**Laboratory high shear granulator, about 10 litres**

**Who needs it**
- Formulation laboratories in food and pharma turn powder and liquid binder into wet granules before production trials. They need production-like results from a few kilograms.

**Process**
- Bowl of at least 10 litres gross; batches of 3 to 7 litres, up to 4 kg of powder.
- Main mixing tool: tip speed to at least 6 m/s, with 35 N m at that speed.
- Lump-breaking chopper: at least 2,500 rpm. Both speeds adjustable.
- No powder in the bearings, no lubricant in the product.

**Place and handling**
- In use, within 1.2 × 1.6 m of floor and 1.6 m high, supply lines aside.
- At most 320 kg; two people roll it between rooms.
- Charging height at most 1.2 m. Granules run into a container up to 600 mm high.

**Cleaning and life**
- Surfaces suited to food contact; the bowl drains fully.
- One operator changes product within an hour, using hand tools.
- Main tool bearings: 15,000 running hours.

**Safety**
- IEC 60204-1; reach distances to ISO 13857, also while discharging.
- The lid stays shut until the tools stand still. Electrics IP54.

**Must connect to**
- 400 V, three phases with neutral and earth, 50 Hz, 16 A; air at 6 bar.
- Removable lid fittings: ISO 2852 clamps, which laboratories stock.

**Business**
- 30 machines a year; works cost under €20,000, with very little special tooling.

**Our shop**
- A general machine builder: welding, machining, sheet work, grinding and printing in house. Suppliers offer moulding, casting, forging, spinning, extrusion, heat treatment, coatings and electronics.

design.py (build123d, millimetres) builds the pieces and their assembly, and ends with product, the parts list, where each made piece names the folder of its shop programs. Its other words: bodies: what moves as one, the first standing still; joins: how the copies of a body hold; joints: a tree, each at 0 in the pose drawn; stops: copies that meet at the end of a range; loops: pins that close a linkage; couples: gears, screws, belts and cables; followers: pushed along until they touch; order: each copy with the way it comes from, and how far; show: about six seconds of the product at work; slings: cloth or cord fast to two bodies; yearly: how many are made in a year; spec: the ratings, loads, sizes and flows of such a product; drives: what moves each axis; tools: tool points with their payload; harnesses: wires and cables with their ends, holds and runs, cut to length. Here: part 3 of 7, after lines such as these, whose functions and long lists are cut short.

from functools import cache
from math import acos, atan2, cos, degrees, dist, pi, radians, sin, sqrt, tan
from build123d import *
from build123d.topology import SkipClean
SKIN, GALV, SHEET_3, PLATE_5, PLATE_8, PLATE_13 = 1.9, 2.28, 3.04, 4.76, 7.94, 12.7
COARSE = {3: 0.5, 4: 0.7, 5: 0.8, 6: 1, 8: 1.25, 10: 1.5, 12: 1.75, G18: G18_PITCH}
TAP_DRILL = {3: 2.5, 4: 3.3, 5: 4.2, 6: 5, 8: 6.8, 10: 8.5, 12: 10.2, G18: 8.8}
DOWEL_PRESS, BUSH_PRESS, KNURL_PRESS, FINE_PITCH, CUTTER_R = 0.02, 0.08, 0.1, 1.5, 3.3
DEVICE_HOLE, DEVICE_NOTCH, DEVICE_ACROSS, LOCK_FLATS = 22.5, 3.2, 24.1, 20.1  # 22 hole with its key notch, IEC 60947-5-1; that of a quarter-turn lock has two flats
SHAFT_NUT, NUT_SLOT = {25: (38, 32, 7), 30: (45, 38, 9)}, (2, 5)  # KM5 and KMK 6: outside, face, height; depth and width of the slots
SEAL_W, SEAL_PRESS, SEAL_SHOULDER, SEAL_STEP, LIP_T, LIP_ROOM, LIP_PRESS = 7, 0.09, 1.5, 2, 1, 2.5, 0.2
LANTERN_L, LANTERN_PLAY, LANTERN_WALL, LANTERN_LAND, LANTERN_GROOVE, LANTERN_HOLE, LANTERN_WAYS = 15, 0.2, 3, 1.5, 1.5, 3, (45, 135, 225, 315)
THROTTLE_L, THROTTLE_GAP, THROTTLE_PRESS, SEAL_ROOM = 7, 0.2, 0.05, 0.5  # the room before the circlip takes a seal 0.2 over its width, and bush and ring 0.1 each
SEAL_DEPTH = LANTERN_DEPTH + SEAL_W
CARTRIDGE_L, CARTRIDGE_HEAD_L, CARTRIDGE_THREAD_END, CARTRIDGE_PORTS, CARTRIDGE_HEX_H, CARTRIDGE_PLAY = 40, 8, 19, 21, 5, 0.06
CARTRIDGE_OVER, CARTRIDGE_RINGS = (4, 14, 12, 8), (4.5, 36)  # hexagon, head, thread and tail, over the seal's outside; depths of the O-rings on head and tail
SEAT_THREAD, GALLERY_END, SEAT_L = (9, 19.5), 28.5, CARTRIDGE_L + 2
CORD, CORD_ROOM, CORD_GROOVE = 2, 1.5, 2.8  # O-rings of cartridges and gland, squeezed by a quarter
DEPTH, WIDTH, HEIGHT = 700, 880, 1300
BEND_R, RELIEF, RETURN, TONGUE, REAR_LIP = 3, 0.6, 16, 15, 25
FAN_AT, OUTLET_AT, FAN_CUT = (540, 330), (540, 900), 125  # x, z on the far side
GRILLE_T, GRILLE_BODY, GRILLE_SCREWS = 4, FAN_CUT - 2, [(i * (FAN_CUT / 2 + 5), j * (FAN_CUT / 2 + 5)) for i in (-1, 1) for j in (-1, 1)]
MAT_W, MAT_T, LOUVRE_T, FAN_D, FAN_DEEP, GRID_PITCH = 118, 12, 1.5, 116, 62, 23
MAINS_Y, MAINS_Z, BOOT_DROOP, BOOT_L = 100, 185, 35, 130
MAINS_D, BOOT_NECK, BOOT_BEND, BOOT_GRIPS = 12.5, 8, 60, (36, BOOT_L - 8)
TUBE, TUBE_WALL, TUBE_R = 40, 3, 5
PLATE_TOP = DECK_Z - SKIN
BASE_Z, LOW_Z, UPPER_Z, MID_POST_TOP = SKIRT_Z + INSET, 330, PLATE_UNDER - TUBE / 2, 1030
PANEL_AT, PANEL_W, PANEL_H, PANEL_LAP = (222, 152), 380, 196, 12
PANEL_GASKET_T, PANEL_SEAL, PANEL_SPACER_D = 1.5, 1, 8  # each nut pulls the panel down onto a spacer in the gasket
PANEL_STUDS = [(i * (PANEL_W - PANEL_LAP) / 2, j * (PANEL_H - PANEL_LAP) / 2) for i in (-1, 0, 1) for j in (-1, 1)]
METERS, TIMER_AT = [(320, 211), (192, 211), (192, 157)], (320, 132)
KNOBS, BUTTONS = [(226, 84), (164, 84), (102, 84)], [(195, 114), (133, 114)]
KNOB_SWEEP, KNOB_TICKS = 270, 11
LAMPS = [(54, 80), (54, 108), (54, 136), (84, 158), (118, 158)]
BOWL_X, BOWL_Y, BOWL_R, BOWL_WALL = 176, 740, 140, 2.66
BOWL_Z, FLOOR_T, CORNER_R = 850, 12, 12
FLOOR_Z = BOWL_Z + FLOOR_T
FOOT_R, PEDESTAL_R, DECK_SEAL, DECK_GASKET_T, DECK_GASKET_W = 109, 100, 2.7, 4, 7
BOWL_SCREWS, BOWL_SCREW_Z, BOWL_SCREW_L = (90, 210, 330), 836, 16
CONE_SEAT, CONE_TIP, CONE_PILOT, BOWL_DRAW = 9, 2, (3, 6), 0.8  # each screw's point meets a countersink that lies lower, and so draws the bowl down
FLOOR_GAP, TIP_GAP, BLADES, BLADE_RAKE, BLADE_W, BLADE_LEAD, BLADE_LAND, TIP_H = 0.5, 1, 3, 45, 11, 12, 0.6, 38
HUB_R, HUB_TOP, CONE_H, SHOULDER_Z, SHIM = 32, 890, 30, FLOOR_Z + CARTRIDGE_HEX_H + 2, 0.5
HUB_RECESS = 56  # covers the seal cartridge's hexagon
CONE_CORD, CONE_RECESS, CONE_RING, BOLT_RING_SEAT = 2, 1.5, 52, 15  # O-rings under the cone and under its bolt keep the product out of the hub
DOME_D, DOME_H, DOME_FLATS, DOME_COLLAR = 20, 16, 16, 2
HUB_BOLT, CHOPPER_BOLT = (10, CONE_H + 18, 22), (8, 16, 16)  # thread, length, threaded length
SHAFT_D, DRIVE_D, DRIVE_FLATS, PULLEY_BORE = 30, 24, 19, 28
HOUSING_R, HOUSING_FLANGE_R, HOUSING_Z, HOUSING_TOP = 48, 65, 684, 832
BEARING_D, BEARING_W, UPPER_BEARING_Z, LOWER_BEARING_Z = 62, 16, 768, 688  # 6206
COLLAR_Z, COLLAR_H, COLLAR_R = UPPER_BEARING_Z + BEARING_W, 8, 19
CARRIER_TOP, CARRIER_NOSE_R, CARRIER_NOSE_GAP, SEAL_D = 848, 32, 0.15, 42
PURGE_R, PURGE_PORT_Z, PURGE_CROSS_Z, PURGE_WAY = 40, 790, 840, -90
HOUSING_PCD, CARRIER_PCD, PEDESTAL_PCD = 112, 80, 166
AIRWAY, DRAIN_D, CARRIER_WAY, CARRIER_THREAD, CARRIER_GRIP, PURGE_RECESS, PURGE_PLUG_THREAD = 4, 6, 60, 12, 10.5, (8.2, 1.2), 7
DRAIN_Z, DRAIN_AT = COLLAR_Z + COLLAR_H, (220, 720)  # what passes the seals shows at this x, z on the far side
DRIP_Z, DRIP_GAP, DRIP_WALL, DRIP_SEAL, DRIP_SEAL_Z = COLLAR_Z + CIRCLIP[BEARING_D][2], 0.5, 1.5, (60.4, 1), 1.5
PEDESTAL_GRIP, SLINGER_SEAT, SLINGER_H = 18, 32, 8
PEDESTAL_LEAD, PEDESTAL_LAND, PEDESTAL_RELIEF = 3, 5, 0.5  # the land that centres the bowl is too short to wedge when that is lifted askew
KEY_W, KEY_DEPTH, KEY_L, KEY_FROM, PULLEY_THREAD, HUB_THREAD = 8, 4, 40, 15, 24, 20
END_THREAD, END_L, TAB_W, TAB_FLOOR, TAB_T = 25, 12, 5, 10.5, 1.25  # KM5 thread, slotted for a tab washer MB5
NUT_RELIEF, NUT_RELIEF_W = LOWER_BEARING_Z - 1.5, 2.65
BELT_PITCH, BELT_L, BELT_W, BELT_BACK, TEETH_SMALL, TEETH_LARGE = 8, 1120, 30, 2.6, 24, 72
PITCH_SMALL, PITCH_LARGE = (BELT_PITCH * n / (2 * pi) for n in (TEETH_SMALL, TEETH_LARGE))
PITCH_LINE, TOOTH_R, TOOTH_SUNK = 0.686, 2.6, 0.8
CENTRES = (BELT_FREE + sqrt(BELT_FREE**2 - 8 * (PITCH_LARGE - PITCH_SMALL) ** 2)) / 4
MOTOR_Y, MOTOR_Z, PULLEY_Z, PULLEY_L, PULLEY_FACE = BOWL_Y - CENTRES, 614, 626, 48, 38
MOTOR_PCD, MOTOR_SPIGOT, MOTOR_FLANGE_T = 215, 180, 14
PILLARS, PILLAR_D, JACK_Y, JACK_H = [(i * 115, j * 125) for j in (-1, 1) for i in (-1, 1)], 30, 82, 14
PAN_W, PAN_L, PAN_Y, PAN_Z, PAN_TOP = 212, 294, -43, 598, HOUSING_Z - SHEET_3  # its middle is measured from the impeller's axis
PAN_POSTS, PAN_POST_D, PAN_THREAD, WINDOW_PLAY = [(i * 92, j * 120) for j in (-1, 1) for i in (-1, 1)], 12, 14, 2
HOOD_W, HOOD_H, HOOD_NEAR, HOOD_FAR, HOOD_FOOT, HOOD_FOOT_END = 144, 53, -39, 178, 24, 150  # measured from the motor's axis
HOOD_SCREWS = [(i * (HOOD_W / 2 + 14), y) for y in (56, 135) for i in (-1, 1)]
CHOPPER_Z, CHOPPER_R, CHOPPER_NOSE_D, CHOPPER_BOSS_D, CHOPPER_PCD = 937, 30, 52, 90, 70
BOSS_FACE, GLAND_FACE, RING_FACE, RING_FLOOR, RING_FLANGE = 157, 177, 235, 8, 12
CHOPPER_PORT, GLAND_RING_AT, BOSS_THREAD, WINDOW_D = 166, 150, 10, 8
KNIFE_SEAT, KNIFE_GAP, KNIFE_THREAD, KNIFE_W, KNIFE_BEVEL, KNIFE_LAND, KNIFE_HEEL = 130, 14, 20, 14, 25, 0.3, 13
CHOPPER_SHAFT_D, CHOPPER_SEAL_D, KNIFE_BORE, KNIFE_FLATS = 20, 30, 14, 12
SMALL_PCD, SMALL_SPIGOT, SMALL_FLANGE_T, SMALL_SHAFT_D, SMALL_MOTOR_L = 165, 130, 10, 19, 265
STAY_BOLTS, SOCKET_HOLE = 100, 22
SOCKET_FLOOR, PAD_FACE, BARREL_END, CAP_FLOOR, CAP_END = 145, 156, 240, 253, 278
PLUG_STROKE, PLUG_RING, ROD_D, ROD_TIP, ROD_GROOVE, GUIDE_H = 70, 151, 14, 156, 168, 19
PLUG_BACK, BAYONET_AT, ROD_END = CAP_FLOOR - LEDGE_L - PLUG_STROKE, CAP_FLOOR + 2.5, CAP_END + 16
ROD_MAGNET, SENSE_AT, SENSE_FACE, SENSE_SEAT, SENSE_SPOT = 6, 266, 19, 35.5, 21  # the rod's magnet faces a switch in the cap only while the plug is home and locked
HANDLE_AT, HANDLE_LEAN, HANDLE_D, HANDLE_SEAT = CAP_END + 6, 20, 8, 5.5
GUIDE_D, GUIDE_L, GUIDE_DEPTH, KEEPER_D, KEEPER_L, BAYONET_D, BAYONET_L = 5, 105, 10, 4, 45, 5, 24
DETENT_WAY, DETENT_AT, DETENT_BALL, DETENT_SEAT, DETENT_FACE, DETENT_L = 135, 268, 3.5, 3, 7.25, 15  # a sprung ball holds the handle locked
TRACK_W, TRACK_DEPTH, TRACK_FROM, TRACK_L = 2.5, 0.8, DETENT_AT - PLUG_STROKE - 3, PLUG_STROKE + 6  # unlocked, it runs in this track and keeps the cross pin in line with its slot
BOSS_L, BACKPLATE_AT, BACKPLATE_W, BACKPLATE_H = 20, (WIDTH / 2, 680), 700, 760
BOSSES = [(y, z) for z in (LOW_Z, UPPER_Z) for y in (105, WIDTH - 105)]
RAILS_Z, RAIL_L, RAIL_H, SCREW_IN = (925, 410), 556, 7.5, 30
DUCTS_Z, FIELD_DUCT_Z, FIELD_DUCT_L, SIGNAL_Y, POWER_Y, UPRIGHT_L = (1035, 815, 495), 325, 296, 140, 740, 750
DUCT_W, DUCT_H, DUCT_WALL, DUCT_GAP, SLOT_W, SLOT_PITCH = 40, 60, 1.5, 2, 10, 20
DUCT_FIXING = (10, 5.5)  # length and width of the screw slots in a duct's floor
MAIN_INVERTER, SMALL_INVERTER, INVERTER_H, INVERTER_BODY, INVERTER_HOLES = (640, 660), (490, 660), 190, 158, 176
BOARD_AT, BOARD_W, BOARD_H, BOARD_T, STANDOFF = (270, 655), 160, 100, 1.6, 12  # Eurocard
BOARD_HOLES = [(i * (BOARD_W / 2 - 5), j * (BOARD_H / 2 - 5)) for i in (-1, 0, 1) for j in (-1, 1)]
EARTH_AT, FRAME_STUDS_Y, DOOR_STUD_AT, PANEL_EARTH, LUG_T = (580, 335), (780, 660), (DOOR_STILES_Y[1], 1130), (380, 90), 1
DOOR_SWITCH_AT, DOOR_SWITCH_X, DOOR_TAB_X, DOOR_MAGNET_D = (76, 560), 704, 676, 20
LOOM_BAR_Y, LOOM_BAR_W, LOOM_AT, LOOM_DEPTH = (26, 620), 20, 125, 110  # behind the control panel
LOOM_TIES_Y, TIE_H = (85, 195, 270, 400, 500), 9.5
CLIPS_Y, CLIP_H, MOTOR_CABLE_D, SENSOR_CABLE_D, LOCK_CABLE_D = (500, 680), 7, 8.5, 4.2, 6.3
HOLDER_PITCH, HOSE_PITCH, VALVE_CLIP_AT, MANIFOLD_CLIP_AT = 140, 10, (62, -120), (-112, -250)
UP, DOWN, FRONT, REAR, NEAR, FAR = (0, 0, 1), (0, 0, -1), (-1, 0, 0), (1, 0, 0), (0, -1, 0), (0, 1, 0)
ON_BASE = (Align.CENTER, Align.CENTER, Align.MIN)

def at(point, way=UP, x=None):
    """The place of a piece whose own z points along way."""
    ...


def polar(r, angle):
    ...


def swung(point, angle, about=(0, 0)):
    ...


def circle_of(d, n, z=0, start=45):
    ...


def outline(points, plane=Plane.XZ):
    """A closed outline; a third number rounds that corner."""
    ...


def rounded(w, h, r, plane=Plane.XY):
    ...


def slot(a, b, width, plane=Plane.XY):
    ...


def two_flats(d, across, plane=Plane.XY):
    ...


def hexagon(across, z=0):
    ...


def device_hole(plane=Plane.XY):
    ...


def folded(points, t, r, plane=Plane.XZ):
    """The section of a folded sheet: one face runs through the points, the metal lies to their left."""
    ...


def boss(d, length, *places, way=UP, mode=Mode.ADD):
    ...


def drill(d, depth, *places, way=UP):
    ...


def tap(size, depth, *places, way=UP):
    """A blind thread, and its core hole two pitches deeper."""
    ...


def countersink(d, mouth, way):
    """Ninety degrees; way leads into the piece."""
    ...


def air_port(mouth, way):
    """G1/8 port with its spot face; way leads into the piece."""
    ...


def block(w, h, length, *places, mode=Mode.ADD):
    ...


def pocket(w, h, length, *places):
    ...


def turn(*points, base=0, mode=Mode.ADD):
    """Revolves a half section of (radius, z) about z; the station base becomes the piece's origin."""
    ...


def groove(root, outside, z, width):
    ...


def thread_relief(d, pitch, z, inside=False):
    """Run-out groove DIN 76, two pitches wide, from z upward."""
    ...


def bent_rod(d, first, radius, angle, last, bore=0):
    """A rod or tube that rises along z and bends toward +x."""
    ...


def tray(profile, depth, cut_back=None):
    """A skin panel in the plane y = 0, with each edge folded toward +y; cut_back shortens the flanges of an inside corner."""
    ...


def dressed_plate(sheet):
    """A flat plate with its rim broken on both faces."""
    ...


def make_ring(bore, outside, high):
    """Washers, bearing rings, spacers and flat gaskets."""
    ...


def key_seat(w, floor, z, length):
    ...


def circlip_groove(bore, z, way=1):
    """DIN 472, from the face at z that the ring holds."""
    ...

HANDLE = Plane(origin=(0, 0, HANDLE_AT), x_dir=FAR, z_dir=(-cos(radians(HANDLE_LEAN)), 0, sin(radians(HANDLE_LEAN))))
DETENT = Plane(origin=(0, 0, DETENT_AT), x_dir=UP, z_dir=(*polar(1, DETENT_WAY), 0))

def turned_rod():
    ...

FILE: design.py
def make_plug_rod():
    r = ROD_D / 2
    with BuildPart() as part:
        add(turned_rod())
        drill(BAYONET_D - DOWEL_PRESS, ROD_D, (-r, 0, BAYONET_AT), way=REAR)
        drill(HANDLE_D + 0.1, r, HANDLE.offset(HANDLE_SEAT).origin, way=HANDLE.z_dir)
        drill(6, 24, HANDLE.offset(-12).origin, way=HANDLE.z_dir)  # M6
        drill(ROD_MAGNET + 0.1, r, (0, 0, SENSE_AT), way=FAR)
        countersink(DETENT_SEAT, DETENT.offset(r).origin, way=-DETENT.z_dir)
        track = slot((0, TRACK_FROM + TRACK_W / 2), (0, TRACK_FROM + TRACK_L - TRACK_W / 2), TRACK_W, Plane.YZ.offset(r - TRACK_DEPTH))
        extrude(track.rotate(Axis.Z, DETENT_WAY - 90), r, mode=Mode.SUBTRACT)
    return part.part


def make_plug_hub():
    """Stops the plug on the cap's face, away from the product."""
    with BuildPart() as part:
        turn((0, CAP_END), (14, CAP_END), (14, ROD_END + 5, 3), (0, ROD_END + 5))
        drill(ROD_D + 0.1, ROD_END)
        drill(HANDLE_D + 0.1, 20, HANDLE.origin, way=HANDLE.z_dir)
    return part.part


def make_plug_handle():
    with BuildPart() as part:
        turn((0, -5), (2.3, -5), (3, -4.3), (3, HANDLE_SEAT), (HANDLE_D / 2, HANDLE_SEAT), (HANDLE_D / 2, 34), (5.5, 37), (5.5, 48, 4), (0, 48))  # M6
        thread_relief(6, COARSE[6], HANDLE_SEAT - 2 * COARSE[6])
    return part.part


# ---------------------------------------------------------------- impeller and its spindle
IMPELLER_Z = FLOOR_Z + FLOOR_GAP
BLADE_BACK = [(BLADE_LEAD - 6 - TIP_H / tan(radians(BLADE_RAKE)), TIP_H + BLADE_LAND), (-2 - BLADE_W, 8)]
PULLEY_SEAT = PULLEY_Z + 1
SHAFT_Z, SHAFT_TOP = PULLEY_SEAT - END_L, HUB_TOP - 2
PULLEY_TOP, SEAL_LAND, SPRING_SEAT = PULLEY_Z + PULLEY_L, COLLAR_Z + COLLAR_H + SLINGER_H, LOWER_BEARING_Z + BEARING_W + 2
NUT_THREAD_Z, BEARING_NUT_Z = PULLEY_TOP + 1, LOWER_BEARING_Z - SHAFT_NUT[SHAFT_D][2]
SHAFT_WAIST = LOWER_BEARING_Z + BEARING_W + 1, UPPER_BEARING_Z - 1


def cast_impeller(stock=0):
    """Turns anticlockwise from above: each blade leads with its low edge, and its tip climbs the bowl's corner. stock: on the underside and the hub's top."""
    reach = BOWL_R - TIP_GAP
    section = outline([(BLADE_LEAD, -stock), (BLADE_LEAD, BLADE_LAND), (BLADE_BACK[0][0] + 6, BLADE_BACK[0][1]), *BLADE_BACK, (6 - BLADE_W + stock, -stock)], Plane.YZ)
    with BuildPart() as part:
        for k in range(BLADES):
            extrude(section.rotate(Axis.Z, 360 * k / BLADES), BOWL_R)
        turn((0, -stock), *[(reach - CORNER_R, -stock), (reach - CORNER_R, 0)] * bool(stock), (reach, 0, CORNER_R - 0.1), (reach, TIP_H, 3), (reach - 13, TIP_H, 3), (reach - 22, 14, 10), (0, 24), mode=Mode.INTERSECT)
        boss(2 * HUB_R, HUB_TOP - IMPELLER_Z + 2 * stock, (0, 0, -stock))
        fillet(part.edges(Select.NEW).filter_by(lambda edge: edge.center().Z > 0.01 - stock), 2)
    return part.part


def make_impeller():
    with BuildPart() as part:
        add(cast_impeller())
        drill(HUB_RECESS, SHOULDER_Z + SHIM - IMPELLER_Z)
        extrude(two_flats(DRIVE_D, DRIVE_FLATS), HUB_TOP - IMPELLER_Z, mode=Mode.SUBTRACT)
    return part.part


def make_hub_cone():
    with BuildPart() as part:
        turn((0, 0), (HUB_R, 0), (HUB_R, 2), (DOME_D / 2, CONE_H), (0, CONE_H))
        drill(HUB_BOLT[0] + 0.2, CONE_H)
        drill(CONE_RING + 2 * CONE_CORD, CONE_RECESS)
        drill(BOLT_RING_SEAT, CONE_RECESS, (0, 0, CONE_H), way=DOWN)
    return part.part


def make_dome_bolt(d, length, threaded):
    with BuildPart() as part:
        turn((0, -length), (d / 2 - 1, -length), (d / 2, 1 - length), (d / 2, 0), (DOME_D / 2, 0), (DOME_D / 2, DOME_H, DOME_D / 2 - 2), (0, DOME_H))
        thread_relief(d, COARSE[d], threaded - length - 2 * COARSE[d])
        with BuildSketch(Plane.XY.offset(DOME_COLLAR)):
            Circle(DOME_D)
            RegularPolygon(DOME_FLATS / 2, 6, major_radius=False, mode=Mode.SUBTRACT)
        extrude(amount=DOME_H, mode=Mode.SUBTRACT)
    return part.part


def make_hub_bolt():
    return make_dome_bolt(*HUB_BOLT)


def make_main_shaft():
    """From below: KM 5 thread, keyed shaft 28, KM 6 thread, two shaft seats 6206 with a waist between them, collar, slinger seat, seal land, drive flats."""
    end, seat, r, collar, slinger = END_THREAD / 2, PULLEY_BORE / 2, SHAFT_D / 2, COLLAR_Z + COLLAR_H, SLINGER_SEAT / 2
    low, high = SHAFT_WAIST
    with BuildPart() as part:
        turn((0, SHAFT_Z), (end - 1, SHAFT_Z), (end, SHAFT_Z + 1), (end, PULLEY_SEAT), (seat, PULLEY_SEAT, 1), (seat, NUT_THREAD_Z),
             (r - 0.4, NUT_THREAD_Z), (r, NUT_THREAD_Z + 0.4), (r, low), (r - 0.3, low + 2), (r - 0.3, high - 2), (r, high), (r, COLLAR_Z),
             (COLLAR_R, COLLAR_Z), (COLLAR_R, collar), (slinger, collar), (slinger, SEAL_LAND - 1), (slinger - 0.4, SEAL_LAND), (r, SEAL_LAND), (r, SHOULDER_Z - 2), (r - 0.7, SHOULDER_Z), (0, SHOULDER_Z), base=SHAFT_Z)
        groove(SHAFT_D - 2.3, SHAFT_D, NUT_RELIEF - SHAFT_Z, NUT_RELIEF_W)
        groove(END_THREAD - 2.3, END_THREAD, END_L - NUT_RELIEF_W, NUT_RELIEF_W)
        extrude(two_flats(DRIVE_D - 0.06, DRIVE_FLATS - 0.06, Plane.XY.offset(SHOULDER_Z - SHAFT_Z)), SHAFT_TOP - SHOULDER_Z)
        key_seat(KEY_W, seat - KEY_DEPTH, KEY_FROM, KEY_L)
        key_seat(TAB_W, TAB_FLOOR, -TAB_W, KEY_FROM + 2 * TAB_W)
        tap(10, PULLEY_THREAD)  # centre DIN 332 D, by which the pulley is drawn on
        tap(10, HUB_THREAD, (0, 0, SHAFT_TOP - SHAFT_Z), way=DOWN)
    return part.part


def make_bearing_housing():
    seat, high, port = BEARING_D / 2, HOUSING_TOP - HOUSING_Z, PURGE_PORT_Z - HOUSING_Z
    with BuildPart() as part:
        turn((seat, HOUSING_Z + 1), (seat + 0.6, HOUSING_Z), (HOUSING_R - 0.03, HOUSING_Z, 1.5), (HOUSING_R - 0.03, PLATE_TOP), (HOUSING_FLANGE_R - 0.03, PLATE_TOP), (HOUSING_FLANGE_R - 0.03, HOUSING_TOP, 1),
             (seat + 0.6, HOUSING_TOP), (seat, HOUSING_TOP - 1), (seat, UPPER_BEARING_Z), (seat - 3, UPPER_BEARING_Z), (seat - 3, SPRING_SEAT), (seat, SPRING_SEAT), base=HOUSING_Z)  # housing seat 6206: the upper bearing is fixed, the lower floats
        circlip_groove(BEARING_D, COLLAR_Z - HOUSING_Z)
        drill(9, high, *circle_of(HOUSING_PCD, 4, PLATE_TOP - HOUSING_Z))
        tap(5, CARRIER_THREAD, *circle_of(CARRIER_PCD, 3, high, CARRIER_WAY), way=DOWN)
        tap(5, CARRIER_THREAD, *circle_of(CARRIER_PCD, 3, 0, CARRIER_WAY))
        drill(AIRWAY, high, (PURGE_R, 0, port))
        air_port((HOUSING_R - 1, 0, port), FRONT)
        drill(DRAIN_D, HOUSING_R, (0, 0, DRAIN_Z - HOUSING_Z), way=FRONT)  # tell-tale drain, level with the drip ring's floor
        air_port((1 - HOUSING_R, 0, DRAIN_Z - HOUSING_Z), REAR)
    return part.part


def make_bearing_spacer():
    return make_ring(SHAFT_D + 0.2, 38, UPPER_BEARING_Z - LOWER_BEARING_Z - BEARING_W)


def make_pulley_spacer():
    """The large pulley's shoulder: it stands on the bearing nut, and keeps the hub off the thread."""
    return make_ring(SHAFT_D + 0.2, 41, BEARING_NUT_Z - PULLEY_TOP)


def make_slinger():
    bore = SLINGER_SEAT / 2 - 0.025
    with BuildPart() as part:
        turn((bore, 0), (22, 0), (29, -2), (29, 0), (20, 3), (19, SLINGER_H), (bore, SLINGER_H))
    return part.part


def make_drip_ring():
    """Catches what the slinger throws off and keeps it from the bearing: its inner wall stands higher than the drain's sill."""
    bore, r, floor, high = COLLAR_R + DRIP_GAP, (BEARING_D + SEAL_PRESS) / 2, DRAIN_Z - DRAIN_D / 2 - DRIP_Z, DRAIN_Z - DRIP_GAP - DRIP_Z
    with BuildPart() as part:
        turn((bore, 0), (r - 0.3, 0), (r, 0.6), (r, floor), (bore + DRIP_WALL, floor, 0.8), (bore + DRIP_WALL, high), (bore, high))
        groove(DRIP_SEAL[0], 2 * r, DRIP_SEAL_Z - 0.65, 1.3)
    return part.part


def cartridge_sizes(bore):
    """Across the hexagon's flats; diameters of head, thread and tail."""
    return [bore + over for over in CARTRIDGE_OVER]


def cartridge_rings(bore):
    """Bore and depth of the O-rings on head and tail."""
    return [(d - 2 * CORD_ROOM, depth) for d, depth in zip(cartridge_sizes(bore)[1::2], CARTRIDGE_RINGS)]


def make_cartridge(bore):
    """z = 0 is the bowl's inner face. Its thread is left-handed, so that the lip's drag tightens it; it is filled from the tail, so that nothing can fall into the bowl."""
    flats, head, screw, tail = cartridge_sizes(bore)
    head_r, tail_r, neck = (head - CARTRIDGE_PLAY) / 2, (tail - CARTRIDGE_PLAY) / 2, bore / 2 - SEAL_STEP
    with BuildPart() as part:
        turn((neck, CARTRIDGE_HEX_H), (neck, -SEAL_SHOULDER), (bore / 2, -SEAL_SHOULDER), (bore / 2, 1.5 - CARTRIDGE_L), (bore / 2 + 0.5, -CARTRIDGE_L), (tail_r, -CARTRIDGE_L, 0.5),
             (tail_r, -CARTRIDGE_THREAD_END), (screw / 2 - 1, -CARTRIDGE_THREAD_END), (screw / 2, 1 - CARTRIDGE_THREAD_END), (screw / 2, -CARTRIDGE_HEAD_L), (head_r, -CARTRIDGE_HEAD_L), (head_r, CARTRIDGE_HEX_H))
        thread_relief(screw, FINE_PITCH, -CARTRIDGE_HEAD_L - 2 * FINE_PITCH)
        circlip_groove(bore, -SEAL_DEPTH - SEAL_ROOM, -1)
        for root, depth in cartridge_rings(bore):
            groove(root, head, -depth - CORD_GROOVE / 2, CORD_GROOVE)
        for angle in LANTERN_WAYS:
            drill(LANTERN_HOLE, bore, (0, 0, -CARTRIDGE_PORTS), way=(*polar(1, angle), 0))
        with BuildSketch():
            Circle(head)
            RegularPolygon(flats / 2, 6, major_radius=False, mode=Mode.SUBTRACT)
        extrude(amount=CARTRIDGE_HEX_H, mode=Mode.SUBTRACT)
    return part.part


def cartridge_seat(bore, face, way):
    """From the bowl's inner face along way: the head's seat, the thread, the air gallery, the tail's seat, and the shoulder that it is screwed against."""
    head, screw, tail = (d / 2 for d in cartridge_sizes(bore)[1:])
    (first, last), gallery, shoulder = SEAT_THREAD, screw + 0.25, bore / 2 + 1
    steps = [(0, 0), (head + 0.5, 0), (head, 1.5), (head, first), (screw, first), (screw, last), (gallery, last), (gallery, GALLERY_END), (tail + 0.7, GALLERY_END), (tail, GALLERY_END + 2),
             (tail, CARTRIDGE_L), (shoulder, CARTRIDGE_L), (shoulder, SEAT_L), (0, SEAT_L)]
    turn(*[(r, face + way * depth) for r, depth in steps], mode=Mode.SUBTRACT)


def make_throttle(shaft, bore):
    """Its bore stands clear of the shaft: the purge blows through the gap and keeps the powder out."""
    r, nose, collar, back = shaft / 2 + THROTTLE_GAP, (bore + THROTTLE_PRESS) / 2 - SEAL_STEP, (bore - LANTERN_PLAY) / 2, -SEAL_SHOULDER - THROTTLE_L
    with BuildPart() as part:
        turn((r, CARTRIDGE_HEX_H), (r, back + 1), (r + 0.5, back), (collar, back), (collar, -SEAL_SHOULDER), (nose, -SEAL_SHOULDER), (nose, CARTRIDGE_HEX_H - 0.5), (nose - 0.2, CARTRIDGE_HEX_H))
    return part.part


def make_lantern(bore):
    """Keeps bush and seal apart, and leads the purge air round the bore and in to the shaft."""
    with BuildPart() as part:
        add(make_ring(bore - 2 * LANTERN_WALL, bore - LANTERN_PLAY, LANTERN_L))
        groove(bore - 2 * LANTERN_GROOVE, bore, LANTERN_LAND, LANTERN_L - 2 * LANTERN_LAND)
        for angle in LANTERN_WAYS:
            drill(LANTERN_HOLE, bore, (0, 0, LANTERN_L / 2), way=(*polar(1, angle), 0))
    return part.part


def make_main_cartridge():
    return make_cartridge(SEAL_D)


def make_main_throttle():
    return make_throttle(SHAFT_D, SEAL_D)


def make_main_lantern():
    return make_lantern(SEAL_D)

def make_seal_carrier():
    """Stays on the housing; the cartridge comes out of it upward once the impeller is off, with the bowl in place."""
    pilot, nose, low = BEARING_D / 2 - 0.03, CARRIER_NOSE_R - CARRIER_NOSE_GAP, FLOOR_Z - SEAT_L
    cross = PURGE_CROSS_Z - HOUSING_TOP
    with BuildPart() as part:
        turn((0, low), (pilot, low, 0.8), (pilot, HOUSING_TOP), (HOUSING_R, HOUSING_TOP), (HOUSING_R, CARRIER_TOP, 1), (nose, CARRIER_TOP), (nose, FLOOR_Z, 0.5), (0, FLOOR_Z), base=HOUSING_TOP)
        cartridge_seat(SEAL_D, FLOOR_Z - HOUSING_TOP, -1)
        groove(2 * CARRIER_NOSE_R - 3.3, 2 * CARRIER_NOSE_R, FLOOR_Z - 6.4 - HOUSING_TOP, 2.8)
        drill(5.5, 20, *circle_of(CARRIER_PCD, 3, 0, CARRIER_WAY))
        drill(9.5, 20, *circle_of(CARRIER_PCD, 3, CARRIER_GRIP, CARRIER_WAY))
        drill(AIRWAY, cross + 1, (PURGE_R, 0, 0))
        drill(TAP_DRILL[5], HOUSING_R, (0, 0, cross), way=REAR)
        tap(5, PURGE_PLUG_THREAD, (HOUSING_R, 0, cross), way=FRONT)
        drill(*PURGE_RECESS, (PURGE_R, 0, 0))
    return part.part


CONE_SEATS = [((*polar(PEDESTAL_R, angle), BOWL_SCREW_Z - BOWL_DRAW - PLATE_TOP), (*polar(-1, angle), 0)) for angle in BOWL_SCREWS]


def make_pedestal():
    high, r = BOWL_Z - PLATE_TOP, PEDESTAL_R - 0.05
    land, waist = high - PEDESTAL_LEAD - PEDESTAL_LAND, PEDESTAL_R - PEDESTAL_RELIEF
    with BuildPart() as part:
        turn((HOUSING_FLANGE_R, 0, 0.8), (waist, 0), (waist, land - 1), (r, land), (r, high - PEDESTAL_LEAD), (PEDESTAL_R - 1.5, high), (HOUSING_FLANGE_R, high))
        drill(11, high, *circle_of(PEDESTAL_PCD, 4))
        drill(18, high, *circle_of(PEDESTAL_PCD, 4, PEDESTAL_GRIP))
        drill(12, high, (PEDESTAL_PCD / 2, 0, 0))  # M12 x 1
        for mouth, way in CONE_SEATS:
            countersink(CONE_SEAT, mouth, way)
            drill(*CONE_PILOT, mouth, way=way)
    return part.part


def make_deck_gasket():
    """Narrow and soft: the bowl's three screws squeeze it until the floor lies on the pedestal."""
    return make_ring(2 * (PEDESTAL_R - PEDESTAL_RELIEF), 2 * (PEDESTAL_R + DECK_GASKET_W), DECK_GASKET_T)


# ---------------------------------------------------------------- main drive
def make_pulley(teeth, hub):
    """HTD 8M pulley, keyed hub 28; the small one has flanges and a set screw, the large one a web."""
    r, low = BELT_PITCH * teeth / (2 * pi) - PITCH_LINE, PULLEY_L - PULLEY_FACE
    with BuildPart() as part:
        with BuildSketch(Plane.XY.offset(low)):
            Circle(r)
            with PolarLocations(r - TOOTH_SUNK, teeth):
                Circle(TOOTH_R, mode=Mode.SUBTRACT)
        extrude(amount=PULLEY_FACE)
        boss(hub, low)
        if teeth == TEETH_SMALL:
            boss(2 * r + 7, 2, (0, 0, low), (0, 0, PULLEY_L - 2))
            drill(6, hub, (0, 0, low / 2), way=FRONT)
        else:
            groove(hub, 2 * r - 22, low, 13)
            groove(hub, 2 * r - 22, PULLEY_L - 13, 13)
        drill(PULLEY_BORE, PULLEY_L)
        pocket(PULLEY_BORE / 2 + 3.3, 8, PULLEY_L, (PULLEY_BORE / 4 + 1.65, 0, 0))
    return part.part


def make_belt():
    """The origin is on the impeller's axis. Round the pulleys only the back is drawn"""
    wrap = degrees(acos((PITCH_LARGE - PITCH_SMALL) / CENTRES))
    with BuildPart() as part:
        with BuildSketch():
            for out, mode in ((BELT_BACK, Mode.ADD), (0, Mode.SUBTRACT)):
                large, small = PITCH_LARGE - PITCH_LINE + out, PITCH_SMALL - PITCH_LINE + out
                (ax, ay), (bx, by) = polar(large, wrap - 90), polar(small, wrap - 90)
                with BuildLine():
                    ThreePointArc((ax, ay), (0, large), (-ax, ay))
                    Line((-ax, ay), (-bx, by - CENTRES))
                    ThreePointArc((-bx, by - CENTRES), (0, -CENTRES - small), (bx, by - CENTRES))
                    Line((bx, by - CENTRES), (ax, ay))
                make_face(mode=mode)
            span, inward = Vector(bx - ax, by - CENTRES - ay), Vector(polar(-TOOTH_SUNK, wrap - 90))
            teeth = [Vector(ax, ay) + inward + span.normalized() * s for s in range(4 * BELT_PITCH, round(span.length) - 2 * BELT_PITCH, BELT_PITCH)]
            with Locations(*[(side * p.X, p.Y) for p in teeth for side in (-1, 1)]):
                Circle(TOOTH_R - 0.1)
        extrude(amount=BELT_W)
    return part.part


def make_main_motor():
    """IEC 100 B5 motor; z = 0 is the flange's seat, and the terminal box faces the hatch."""
    with BuildPart() as part:
        turn((15, 4), (MOTOR_SPIGOT / 2, 4), (MOTOR_SPIGOT / 2, 0), (125, 0), (125, -MOTOR_FLANGE_T), (70, -MOTOR_FLANGE_T), (70, -50), (82, -56), (82, -235), (97, -235), (97, -325, 18), (0, -325), (0, -50), (15, -50))
        with Locations((0, 0, -148)), PolarLocations(88, 24, 7.5):
            Box(16, 3, 174)
        extrude(rounded(104, 104, 8, Plane(at((-70, 0, -125), FRONT))), 76)
        boss(24, 22, (-120, 0, -177), way=DOWN)
        boss(18, 20, (0, -80, -110), way=NEAR)  # lifting eye
        with Locations(at((0, -112, -110), REAR)):
            Torus(14, 4)
        drill(14.5, MOTOR_FLANGE_T, *circle_of(MOTOR_PCD, 4), way=DOWN)
    return part.part


def make_motor_shaft(d, length, journal, key_w, key_depth, key_l):
    with BuildPart() as part:
        turn((0, -50), (journal / 2 - 0.05, -50), (journal / 2 - 0.05, 0), (d / 2, 0), (d / 2, length, 1), (0, length))
        key_seat(key_w, d / 2 - key_depth, length - key_l - 4, key_l)
    return part.part


def make_motor_plate():
    """IEC 100 B5 plate; the slots take up the belt, and the tongue closes the hood from below."""
    with BuildPart() as part:
        extrude(rounded(2 * PILLARS[-1][0] + 44, 2 * PILLARS[-1][1] + 64, 12), PLATE_13)
        extrude(Pos(0, HOOD_FAR / 2) * rounded(HOOD_W, HOOD_FAR, 3), PLATE_13)
        drill(5, PLATE_13, *[(*p, 0) for p in HOOD_SCREWS])  # M5
        drill(MOTOR_SPIGOT, PLATE_13)
        drill(12, PLATE_13, *circle_of(MOTOR_PCD, 4))  # M12
        for x, y in PILLARS:
            extrude(slot((x, y - 14), (x, y + 6), 11), PLATE_13, mode=Mode.SUBTRACT)
    return part.part


def make_jack_block():
    with BuildPart() as part:
        block(25, 16, 25)
        drill(8, 16, (0, -8, JACK_H), way=FAR)  # M8
    return part.part


def make_guard_top():
    """Screwed under the bearing housing; the origin is on the impeller's axis."""
    with BuildPart() as part:
        extrude(Pos(0, PAN_Y) * rounded(PAN_W, PAN_L, 3), SHEET_3)
        drill(BEARING_D - 8, SHEET_3)
        drill(5.5, SHEET_3, *circle_of(CARRIER_PCD, 3, 0, CARRIER_WAY + PURGE_WAY))
    return part.part


def make_guard_post():
    with BuildPart() as part:
        boss(PAN_POST_D, PAN_TOP - PAN_Z - SKIN)
        tap(5, PAN_THREAD)
    return part.part


def make_guard_pan():
    """y is up, and z points to the motor."""
    w, h, deep, sill = PAN_W / 2, PAN_L / 2, PAN_TOP - PAN_Z - 0.5, MOTOR_Z - PAN_Z - WINDOW_PLAY
    with BuildPart() as part:
        tray([(-w, -h), (w, -h), (w, h), (-w, h)], deep)
        pocket(HOOD_W + 2 * WINDOW_PLAY, deep, SKIN, (0, sill + deep / 2, h - SKIN))
        drill(5.5, SKIN, *[(x, 0, y) for x, y in PAN_POSTS], way=FAR)
    return part.part


def make_belt_hood():
    """A hat section, shut at its near end; the origin is on the motor's axis."""
    w, corner = HOOD_W / 2, BEND_R + SKIN + RELIEF
    half = [(w + HOOD_FOOT, SKIN), (w, SKIN), (w, HOOD_H)]
    with BuildPart() as part:
        extrude(folded(half + [(-x, z) for x, z in half[::-1]], SKIN, BEND_R, Plane.XZ.offset(-HOOD_FAR)), HOOD_FAR - HOOD_NEAR - corner)
        extrude(folded([(0, HOOD_H), (HOOD_NEAR, HOOD_H), (HOOD_NEAR, 0)], SKIN, BEND_R, Plane.YZ), w - corner, both=True)
        pocket(2 * HOOD_W, HOOD_FAR, corner, (0, HOOD_FOOT_END + HOOD_FAR / 2, 0))
        drill(5.5, SKIN, *[(*p, 0) for p in HOOD_SCREWS])
    return part.part


# ---------------------------------------------------------------- chopper: z runs out from the bowl's axis, x is up
KNIFE_FRONT = KNIFE_SEAT - KNIFE_GAP - 2 * SHEET_3
SMALL_SHAFT_END = RING_FACE - 40
SET_SCREW_AT, SOCKET_D, SOCKET_FROM, SOCKET_TO = SMALL_SHAFT_END + 10, 32, SMALL_SHAFT_END - 7, RING_FACE - 5
KEYWAY_END, KEYWAY = SMALL_SHAFT_END + 2, [(6, -3), (SMALL_SHAFT_D / 2 + 2.8, -3), (SMALL_SHAFT_D / 2 + 2.8, 3), (6, 3)]  # keyed hub 19


def make_chopper_cartridge():
    return make_cartridge(CHOPPER_SEAL_D)


def make_chopper_throttle():
    return make_throttle(CHOPPER_SHAFT_D, CHOPPER_SEAL_D)


def make_chopper_lantern():
    return make_lantern(CHOPPER_SEAL_D)


def make_chopper_gland():
    """It is empty while the motor goes on or comes off, and the shaft then has 6 of room all round."""
    nose, r, back = CHOPPER_NOSE_D / 2 - 0.05, CHOPPER_BOSS_D / 2, BOWL_R + SEAT_L
    with BuildPart() as part:
        turn((0, BOWL_R), (nose, BOWL_R, 0.5), (nose, BOSS_FACE), (r, BOSS_FACE), (r, GLAND_FACE), (24.97, GLAND_FACE), (24.97, back, 0.8), (0, back))
        cartridge_seat(CHOPPER_SEAL_D, BOWL_R, 1)
        groove(CHOPPER_NOSE_D - 2 * CORD_ROOM, CHOPPER_NOSE_D, GLAND_RING_AT - CORD_GROOVE / 2, CORD_GROOVE)
        drill(6.6, GLAND_FACE, *circle_of(CHOPPER_PCD, 4))
        drill(AIRWAY, r, (0, 0, CHOPPER_PORT), way=FAR)
        air_port((0, r - 1, CHOPPER_PORT), NEAR)
    return part.part


def make_chopper_ring():
    """IEC 80 B5 bell; the hole underneath drains a leak, and lets a key, but no finger, reach the set screw."""
    flange = RING_FACE - RING_FLANGE
    with BuildPart() as part:
        turn((25, GLAND_FACE, 0.8), (50, GLAND_FACE, 2), (50, flange, 3), (100, flange, 1), (100, RING_FACE, 1), (SMALL_SPIGOT / 2, RING_FACE, 0.5), (SMALL_SPIGOT / 2, RING_FACE - 4),
             (42, RING_FACE - 4), (42, GLAND_FACE + RING_FLOOR), (25, GLAND_FACE + RING_FLOOR))
        drill(6.6, RING_FLOOR, *circle_of(CHOPPER_PCD, 4, GLAND_FACE))
        drill(11, RING_FLANGE, *circle_of(SMALL_PCD, 4, flange))
        drill(WINDOW_D, 52, (0, 0, SET_SCREW_AT), way=FRONT)
    return part.part


def make_chopper_shaft():
    """Its socket is keyed onto the motor's shaft."""
    r, tip, socket, bore = CHOPPER_SHAFT_D / 2, KNIFE_FRONT + 0.6, SOCKET_D / 2, SMALL_SHAFT_D / 2
    with BuildPart() as part:
        turn((0, KNIFE_SEAT), (r - 0.7, KNIFE_SEAT), (r, KNIFE_SEAT + 2), (r, SOCKET_FROM - 2), (r + 2, SOCKET_FROM), (socket, SOCKET_FROM, 1), (socket, SOCKET_TO, 0.5),
             (bore, SOCKET_TO, 0.5), (bore, SMALL_SHAFT_END), (0, SMALL_SHAFT_END))
        extrude(two_flats(KNIFE_BORE - 0.1, KNIFE_FLATS - 0.1, Plane.XY.offset(tip)), KNIFE_SEAT - tip)
        tap(8, KNIFE_THREAD, (0, 0, tip))
        extrude(outline(KEYWAY, Plane.XY.offset(KEYWAY_END)), SOCKET_TO - KEYWAY_END, mode=Mode.SUBTRACT)
        drill(6, SOCKET_D, (0, 0, SET_SCREW_AT), way=FRONT)  # M6
    return part.part


@cache
def make_chopper_knife():
    """All four edges are ground, so that it cuts whichever way round it is put on."""
    with BuildPart() as part:
        with BuildSketch():
            Rectangle(2 * CHOPPER_R, KNIFE_W)
            Circle(CHOPPER_R, mode=Mode.INTERSECT)
            Circle(12)
        extrude(amount=SHEET_3)
        extrude(two_flats(KNIFE_BORE, KNIFE_FLATS), SHEET_3, mode=Mode.SUBTRACT)
        for side in (-1, 1):
            bevel = outline([(side * (KNIFE_W / 2 - run), KNIFE_LAND + rise) for run, rise in ((0, 0), (0, SHEET_3), (SHEET_3 / tan(radians(KNIFE_BEVEL)), SHEET_3))], Plane.YZ.offset(KNIFE_HEEL))
            for angle in (0, 180):
                extrude(bevel.rotate(Axis.Z, angle), CHOPPER_R, dir=(*polar(1, angle), 0), mode=Mode.SUBTRACT)
    return part.part


def make_knife_spacer():
    return make_ring(KNIFE_BORE, CHOPPER_SHAFT_D, KNIFE_GAP)


def make_chopper_bolt():
    return make_dome_bolt(*CHOPPER_BOLT)


def make_chopper_motor():
    """IEC 80 B5 motor with a smooth stainless case; z = 0 is the flange's seat."""
    with BuildPart() as part:
        turn((10, 3.5), (SMALL_SPIGOT / 2, 3.5), (SMALL_SPIGOT / 2, 0), (100, 0), (100, -SMALL_FLANGE_T, 2), (58, -SMALL_FLANGE_T, 6), (58, -42), (72, -52, 6), (72, -SMALL_MOTOR_L, 16), (0, -SMALL_MOTOR_L), (0, -50), (10, -50))
        groove(142, 146, 55 - SMALL_MOTOR_L, 1.5)
        boss(24, 28, (-66, 0, 32 - SMALL_MOTOR_L), way=FRONT)  # connector M23
        drill(12, SMALL_FLANGE_T, *circle_of(SMALL_PCD, 4), way=DOWN)
    return part.part


def make_chopper_stay():
    """Steadies the chopper motor, which hangs on the bowl's wall; the origin is between its two lower bolts."""
    out, axis = BOWL_Y + RING_FACE - RING_FLANGE - WIDTH - PLATE_5, CHOPPER_Z - UPPER_Z
    side = polar(SMALL_PCD / 2, 45)[0]
    with BuildPart() as part:
        extrude(folded([(out, axis - side + 15), (out, 34), (0, 34), (0, -20)], PLATE_5, 6, Plane.YZ), 76, both=True)
        drill(112, 100, (0, 0, axis), way=FAR)
        drill(11, 100, *[(k * side, 0, axis - side) for k in (-1, 1)], way=FAR)
        drill(9, PLATE_5, *[(k * STAY_BOLTS / 2, 0, 0) for k in (-1, 1)], way=FAR)
    return part.part


# ---------------------------------------------------------------- controls
def on_panel(place):
    return PANEL_AT[0] - place[0], place[1] - PANEL_AT[1], 0


def cut_control_panel():
    with BuildPart() as part:
        extrude(rounded(PANEL_W, PANEL_H, 5), SHEET_3)
        pocket(45.3, 45.3, SHEET_3, *map(on_panel, METERS))  # cutout 45
        pocket(68.4, 68.4, SHEET_3, on_panel(TIMER_AT))  # cutout 68
        for place in KNOBS + BUTTONS:
            extrude(device_hole(Plane(on_panel(place))), SHEET_3, mode=Mode.SUBTRACT)
        drill(12.2, SHEET_3, *map(on_panel, LAMPS))
        drill(4, SHEET_3, on_panel(PANEL_EARTH), *[(*p, 0) for p in PANEL_STUDS])
    return part.part


def make_control_panel():
    return dressed_plate(cut_control_panel())


def make_panel_gasket():
    with BuildPart() as part:
        extrude(rounded(PANEL_W, PANEL_H, 5), PANEL_GASKET_T)
        extrude(rounded(PANEL_W - 2 * PANEL_LAP, PANEL_H - 2 * PANEL_LAP, 3), PANEL_GASKET_T, mode=Mode.SUBTRACT)
        drill(PANEL_SPACER_D, PANEL_GASKET_T, *[(*p, 0) for p in PANEL_STUDS])
    return part.part


def make_rating_plate():
    with BuildPart() as part:
        extrude(rounded(56, 24, 2), 0.76)
    return part.part


@cache
def make_instrument(size, cutout):
    with BuildPart() as part:
        extrude(rounded(size, size, 2), 2.5)
        pocket(size - 10, size / 2, 1, (0, size / 8, 2))
        block(cutout - 0.2, cutout - 0.2, 80, (0, 0, -80))
    return part.part


@cache
def make_instrument_clip(size, cutout):
    with BuildPart() as part:
        block(size + 3, size + 3, 12, (0, 0, -12))
        pocket(cutout - 0.2, cutout - 0.2, 12, (0, 0, -12))
    return part.part


@cache
def make_device(bezel, high, wall=SHEET_3):
    """22 device: the fixed part of a button, potentiometer or switch, with the key that stands in the hole's notch."""
    with BuildPart() as part:
        turn((0, -48), (10, -48), (10, -16), (11, -16), (11, 0), (bezel / 2, 0), (bezel / 2, high, 0.8), (4, high), (4, -12), (0, -12))
        block(DEVICE_NOTCH - 0.2, 3.2, wall - 0.3, (0, 11, 0.3 - wall))
    return part.part


def make_stop_legend():
    with BuildPart() as part:
        boss(60, 1)
        extrude(device_hole(), 1, mode=Mode.SUBTRACT)
    return part.part


def make_potentiometer():
    """Its bezel carries the scale."""
    with BuildPart() as part:
        add(make_device(26, 1))
        with Locations((0, 0, 1)), PolarLocations(10.6, KNOB_TICKS, 90 - KNOB_SWEEP / 2, KNOB_SWEEP, endpoint=True):
            Box(2.6, 0.5, 0.6, mode=Mode.SUBTRACT)
    return part.part


@cache
def make_operator(d, low, high, edge, stem=-12):
    """The knob, cap or mushroom of a device."""
    with BuildPart() as part:
        turn((0, stem), (3.95, stem), (3.95, low), (d / 2, low), (d / 2, high, edge), (0, high))
    return part.part


@cache
def make_knob():
    with BuildPart() as part:
        add(make_operator(17, 1.2, 12, 2))
        pocket(1, 7, 1, (0, 5, 11.5))
    return part.part


def make_isolator_handle():
    with BuildPart() as part:
        add(make_operator(44, 6.2, 14, 2))
        extrude(rounded(14, 56, 5, Plane.XY.offset(8)), 24)
    return part.part


@cache
def make_lamp():
    with BuildPart() as part:
        turn((0, -30), (5, -30), (5, -14), (6, -14), (6, 0), (7, 0), (7, 1), (5, 1), (5, 3.5, 2), (0, 3.5))
    return part.part


# ---------------------------------------------------------------- electrical plate
def on_backplate(y, z):
    return y - BACKPLATE_AT[0], z - BACKPLATE_AT[1], 0


DUCTS = {  # middle, length, and angle from the level
    **{f"Wire duct-{k}": ((BACKPLATE_AT[0], z), RAIL_L, 0) for k, z in enumerate(DUCTS_Z, 1)},
    "Field duct-1": ((SIGNAL_Y + DUCT_GAP + (DUCT_W + FIELD_DUCT_L) / 2, FIELD_DUCT_Z), FIELD_DUCT_L, 0),
    "Signal duct-1": ((SIGNAL_Y, BACKPLATE_AT[1]), UPRIGHT_L, 90), "Power duct-1": ((POWER_Y, BACKPLATE_AT[1]), UPRIGHT_L, 90)}
GEAR_SCREWS = {  # place, and the thickness under the head
    **{(BACKPLATE_AT[0] + k * (RAIL_L / 2 - SCREW_IN), z): 1 for z in RAILS_Z for k in (-1, 1)},
    **{swung((y + k * (length / 2 - SCREW_IN), z), angle, (y, z)): DUCT_WALL for (y, z), length, angle in DUCTS.values() for k in (-1, 1)},
    **{(y, z + k * INVERTER_HOLES / 2): 3 for y, z in (MAIN_INVERTER, SMALL_INVERTER) for k in (-1, 1)}}
BOARD_POSTS = [(BOARD_AT[0] + y, BOARD_AT[1] + z) for y, z in BOARD_HOLES]


def make_backplate():
    """z = 0 is the face that carries the switchgear; the edges are folded for stiffness."""
    w = BACKPLATE_W / 2
    with BuildPart() as part:
        extrude(folded([(-w, 14), (-w, -GALV), (w, -GALV), (w, 14)], GALV, 2.5), BACKPLATE_H / 2, both=True)
        for d, places in ((6.6, BOSSES), (5, GEAR_SCREWS), (4.2, BOARD_POSTS), (6, [EARTH_AT])):
            drill(d, GALV, *[on_backplate(*p) for p in places], way=DOWN)
    return part.part


def make_din_rail():
    """DIN rail 35 x 7.5."""
    half = [(13.5, 0), (13.5, RAIL_H - 1), (17.5, RAIL_H - 1), (17.5, RAIL_H), (12.5, RAIL_H), (12.5, 1)]
    with BuildPart() as part:
        extrude(outline(half + [(-y, z) for y, z in half[::-1]], Plane.YZ), RAIL_L / 2, both=True)
        drill(5.5, 1, *[(k * (RAIL_L / 2 - SCREW_IN), 0, 0) for k in (-1, 1)])
    return part.part


@cache
def make_duct(length, side=0, junctions=()):
    """Slotted duct along x; at the junctions, given as heights, one side is broken out."""
    with BuildPart() as part:
        block(length, DUCT_W, DUCT_H)
        pocket(length, DUCT_W - 2 * DUCT_WALL, DUCT_H, (0, 0, DUCT_WALL))
        pocket(length, 1, 2, *[(0, k * DUCT_W / 2, DUCT_H - 4) for k in (-1, 1)])
        with Locations((0, 0, 8)), GridLocations(SLOT_PITCH, 0, (length + 2 * DUCT_GAP) // SLOT_PITCH, 1):
            Box(SLOT_W, DUCT_W, DUCT_H, align=ON_BASE, mode=Mode.SUBTRACT)
        for z in junctions:
            pocket(DUCT_W, 2 * DUCT_WALL, DUCT_H, (z - BACKPLATE_AT[1], side * DUCT_W / 2, DUCT_WALL))
        with BuildSketch(), GridLocations(length - 2 * SCREW_IN, 0, 2, 1):
            SlotOverall(*DUCT_FIXING)  # of the row that is punched along its floor, the two that take screws
        extrude(amount=DUCT_WALL, mode=Mode.SUBTRACT)
    return part.part


@cache
def make_duct_lid(length):
    """Its barbs snap into the grooves of the duct's fingers."""
    w = DUCT_W / 2
    half = [(w, 0), (w, -2), (w - 0.5, -2), (w, -4), (w + 1.2, -4), (w + 1.2, 1.2)]
    with BuildPart() as part:
        extrude(outline(half + [(-y, z) for y, z in half[::-1]], Plane.YZ), length / 2 - 2, both=True)
    return part.part


@cache
def make_module(w, h, deep, poles):
    """Switchgear that clips onto the rail, whose top is z = 0; its terminals open upward and downward."""
    with BuildPart() as part:
        block(w, h, 0.7 * deep + 3, (0, 0, -3))
        block(w, min(45, h / 2), deep)
        pocket(w, 35.1, 1.05, (0, 0, -1.05))
        pocket(w, 33.8, 3, (0, 0, -3))
        pocket(4, 12, 5, *[((k + 0.5) * w / poles - w / 2, side * h / 2, 0.4 * deep) for k in range(poles) for side in (-1, 1)])
    return part.part


def make_inverter(w, deep):
    with BuildPart() as part:
        block(w, INVERTER_H, 3)
        block(w, INVERTER_BODY, deep)
        block(50, 56, 4, (0, 35, deep))
        pocket(4, INVERTER_BODY, 36, *[(x, 0, 6) for x in range(-24, 25, 8)])
        drill(5.5, 3, *[(0, k * INVERTER_HOLES / 2, 0) for k in (-1, 1)])
    return part.part


def make_interface_board():
    with BuildPart() as part:
        extrude(rounded(BOARD_W, BOARD_H, 2), BOARD_T)
        drill(3.2, BOARD_T, *[(*p, 0) for p in BOARD_HOLES])
    return part.part


def make_air_grille(deep):
    """Filter frame that is screwed over a square cut-out; the mat lies on the grid in its tray."""
    with BuildPart() as part:
        extrude(rounded(FAN_CUT + 24, FAN_CUT + 24, 6), GRILLE_T)
        block(GRILLE_BODY, GRILLE_BODY, deep + GRILLE_T + MAT_T, (0, 0, -deep))
        pocket(MAT_W, MAT_W, MAT_T, (0, 0, GRILLE_T))
        pocket(GRILLE_BODY, 1, 2, *[(0, k * GRILLE_BODY / 2, GRILLE_T + 1) for k in (-1, 1)])
        drill(FAN_D, deep, way=DOWN)
        drill(4.5, GRILLE_T, *[(*p, 0) for p in GRILLE_SCREWS])
        with GridLocations(GRID_PITCH, GRID_PITCH, 5, 5):
            Box(GRID_PITCH - 2, GRID_PITCH - 2, GRILLE_T, align=ON_BASE, mode=Mode.SUBTRACT)
    return part.part


def make_filter_fan():
    """Blows into the cabinet; its motor hangs on the finger guard."""
    with BuildPart() as part:
        add(make_air_grille(FAN_DEEP))
        with Locations((0, 0, -FAN_DEEP)), GridLocations(0, 10, 1, 11):
            Box(GRILLE_BODY, 2, 2, align=ON_BASE)
        boss(50, 36, (0, 0, -FAN_DEEP))
        with Locations((0, 0, 22 - FAN_DEEP)), PolarLocations(38, 5):
            Box(34, 26, 1.5, rotation=(40, 0, 0))
    return part.part


def make_filter_mat():
    with BuildPart() as part:
        block(MAT_W, MAT_W, MAT_T)
    return part.part


def make_louvre():
    """Its two barbs snap into the tray's grooves, so that the mat is changed from outside without a tool."""
    w = GRILLE_BODY / 2
    half = [(w, 0), (w, 3 - MAT_T), (w - 0.5, 3 - MAT_T), (w, 1 - MAT_T), (w + LOUVRE_T, 1 - MAT_T), (w + LOUVRE_T, 2 * LOUVRE_T)]
    with BuildPart() as part:
        extrude(outline(half + [(-y, z) for y, z in half[::-1]], Plane.YZ), w, both=True)
        with Locations((0, 0, LOUVRE_T)), GridLocations(0, 11, 1, 10):
            Box(MAT_W - 6, 6, 12, rotation=(-35, 0, 0), mode=Mode.SUBTRACT)
    return part.part


BOOT_KNEE = Pos(0, 0, BOOT_NECK) * Pos(BOOT_BEND, 0, 0) * Rot(0, BOOT_DROOP, 0) * Pos(-BOOT_BEND, 0, 0)


def make_mains_gland():
    """M25 gland with a long bend-protecting boot, which droops toward +x and grips the cable behind its knee and at its tip."""
    with BuildPart() as part:
        bent_rod(28, BOOT_NECK, BOOT_BEND, BOOT_DROOP, 20, bore=18)
        revolve(BOOT_KNEE * outline([(9, 20), (14, 20), (14, BOOT_L - 45), (9, BOOT_L), (MAINS_D / 2, BOOT_L), (MAINS_D / 2, BOOT_L - 16), (9, BOOT_L - 45)]), Axis(BOOT_KNEE))
        add(BOOT_KNEE * Pos(0, 0, BOOT_GRIPS[0] - 5) * make_ring(MAINS_D, 20, 10))
        extrude(hexagon(32), 6)
        boss(25, 10, way=DOWN)
        drill(MAINS_D, 17, (0, 0, -10))
    return part.part


@cache
def make_cable_clip(d, high=CLIP_H, ways=1):
    places = [(k - (ways - 1) / 2) * HOSE_PITCH for k in range(ways)]
    with BuildPart() as part:
        extrude(rounded(28 if ways > 1 or d > 5 else 19, 28, 2), 2)
        block(d, 12, high, *[(x, 0, 0) for x in places])
        boss(d + 3, 12, *[(x, -6, high) for x in places], way=FAR)
        drill(d, 12, *[(x, -6, high) for x in places], way=FAR)
    return part.part


def make_tie_mount():
    with BuildPart() as part:
        extrude(rounded(19, 19, 2), 1.2)
        block(8, 9, 4)
        pocket(8, 5, 1.6, (0, 0, 1.2))
    return part.part


def make_loom_bar():
    """Bridges the back of the control panel and carries its loom; z = 0 is the console's inner face."""
    half, deep = (LOOM_BAR_Y[1] - LOOM_BAR_Y[0]) / 2, LOOM_DEPTH + TIE_H + SHEET_3 - SKIN
    with BuildPart() as part:
        extrude(folded([(-half, 0), (-half, -deep), (half, -deep), (half, 0)], SHEET_3, 3.5), LOOM_BAR_W / 2, both=True)
    return part.part


def make_door_switch_tab():
    foot = SKIN + TUBE - DOOR_SWITCH_AT[0]
    with BuildPart() as part:
        extrude(outline([(foot, -11), (11, -11, 6), (11, 11, 6), (foot, 11)], Plane.XY), PLATE_5)
        drill(12, PLATE_5)  # M12 x 1
    return part.part


def make_isolator_block():
    """The four poles, whose collar clamps on the handle's shank."""
    with BuildPart() as part:
        extrude(rounded(56, 60, 3, Plane.XY.offset(-22)), -50)
        drill(20, 48, way=DOWN)
        pocket(5, 12, 5, *[(x, side * 30, -58) for x in range(-21, 22, 14) for side in (-1, 1)])
    return part.part
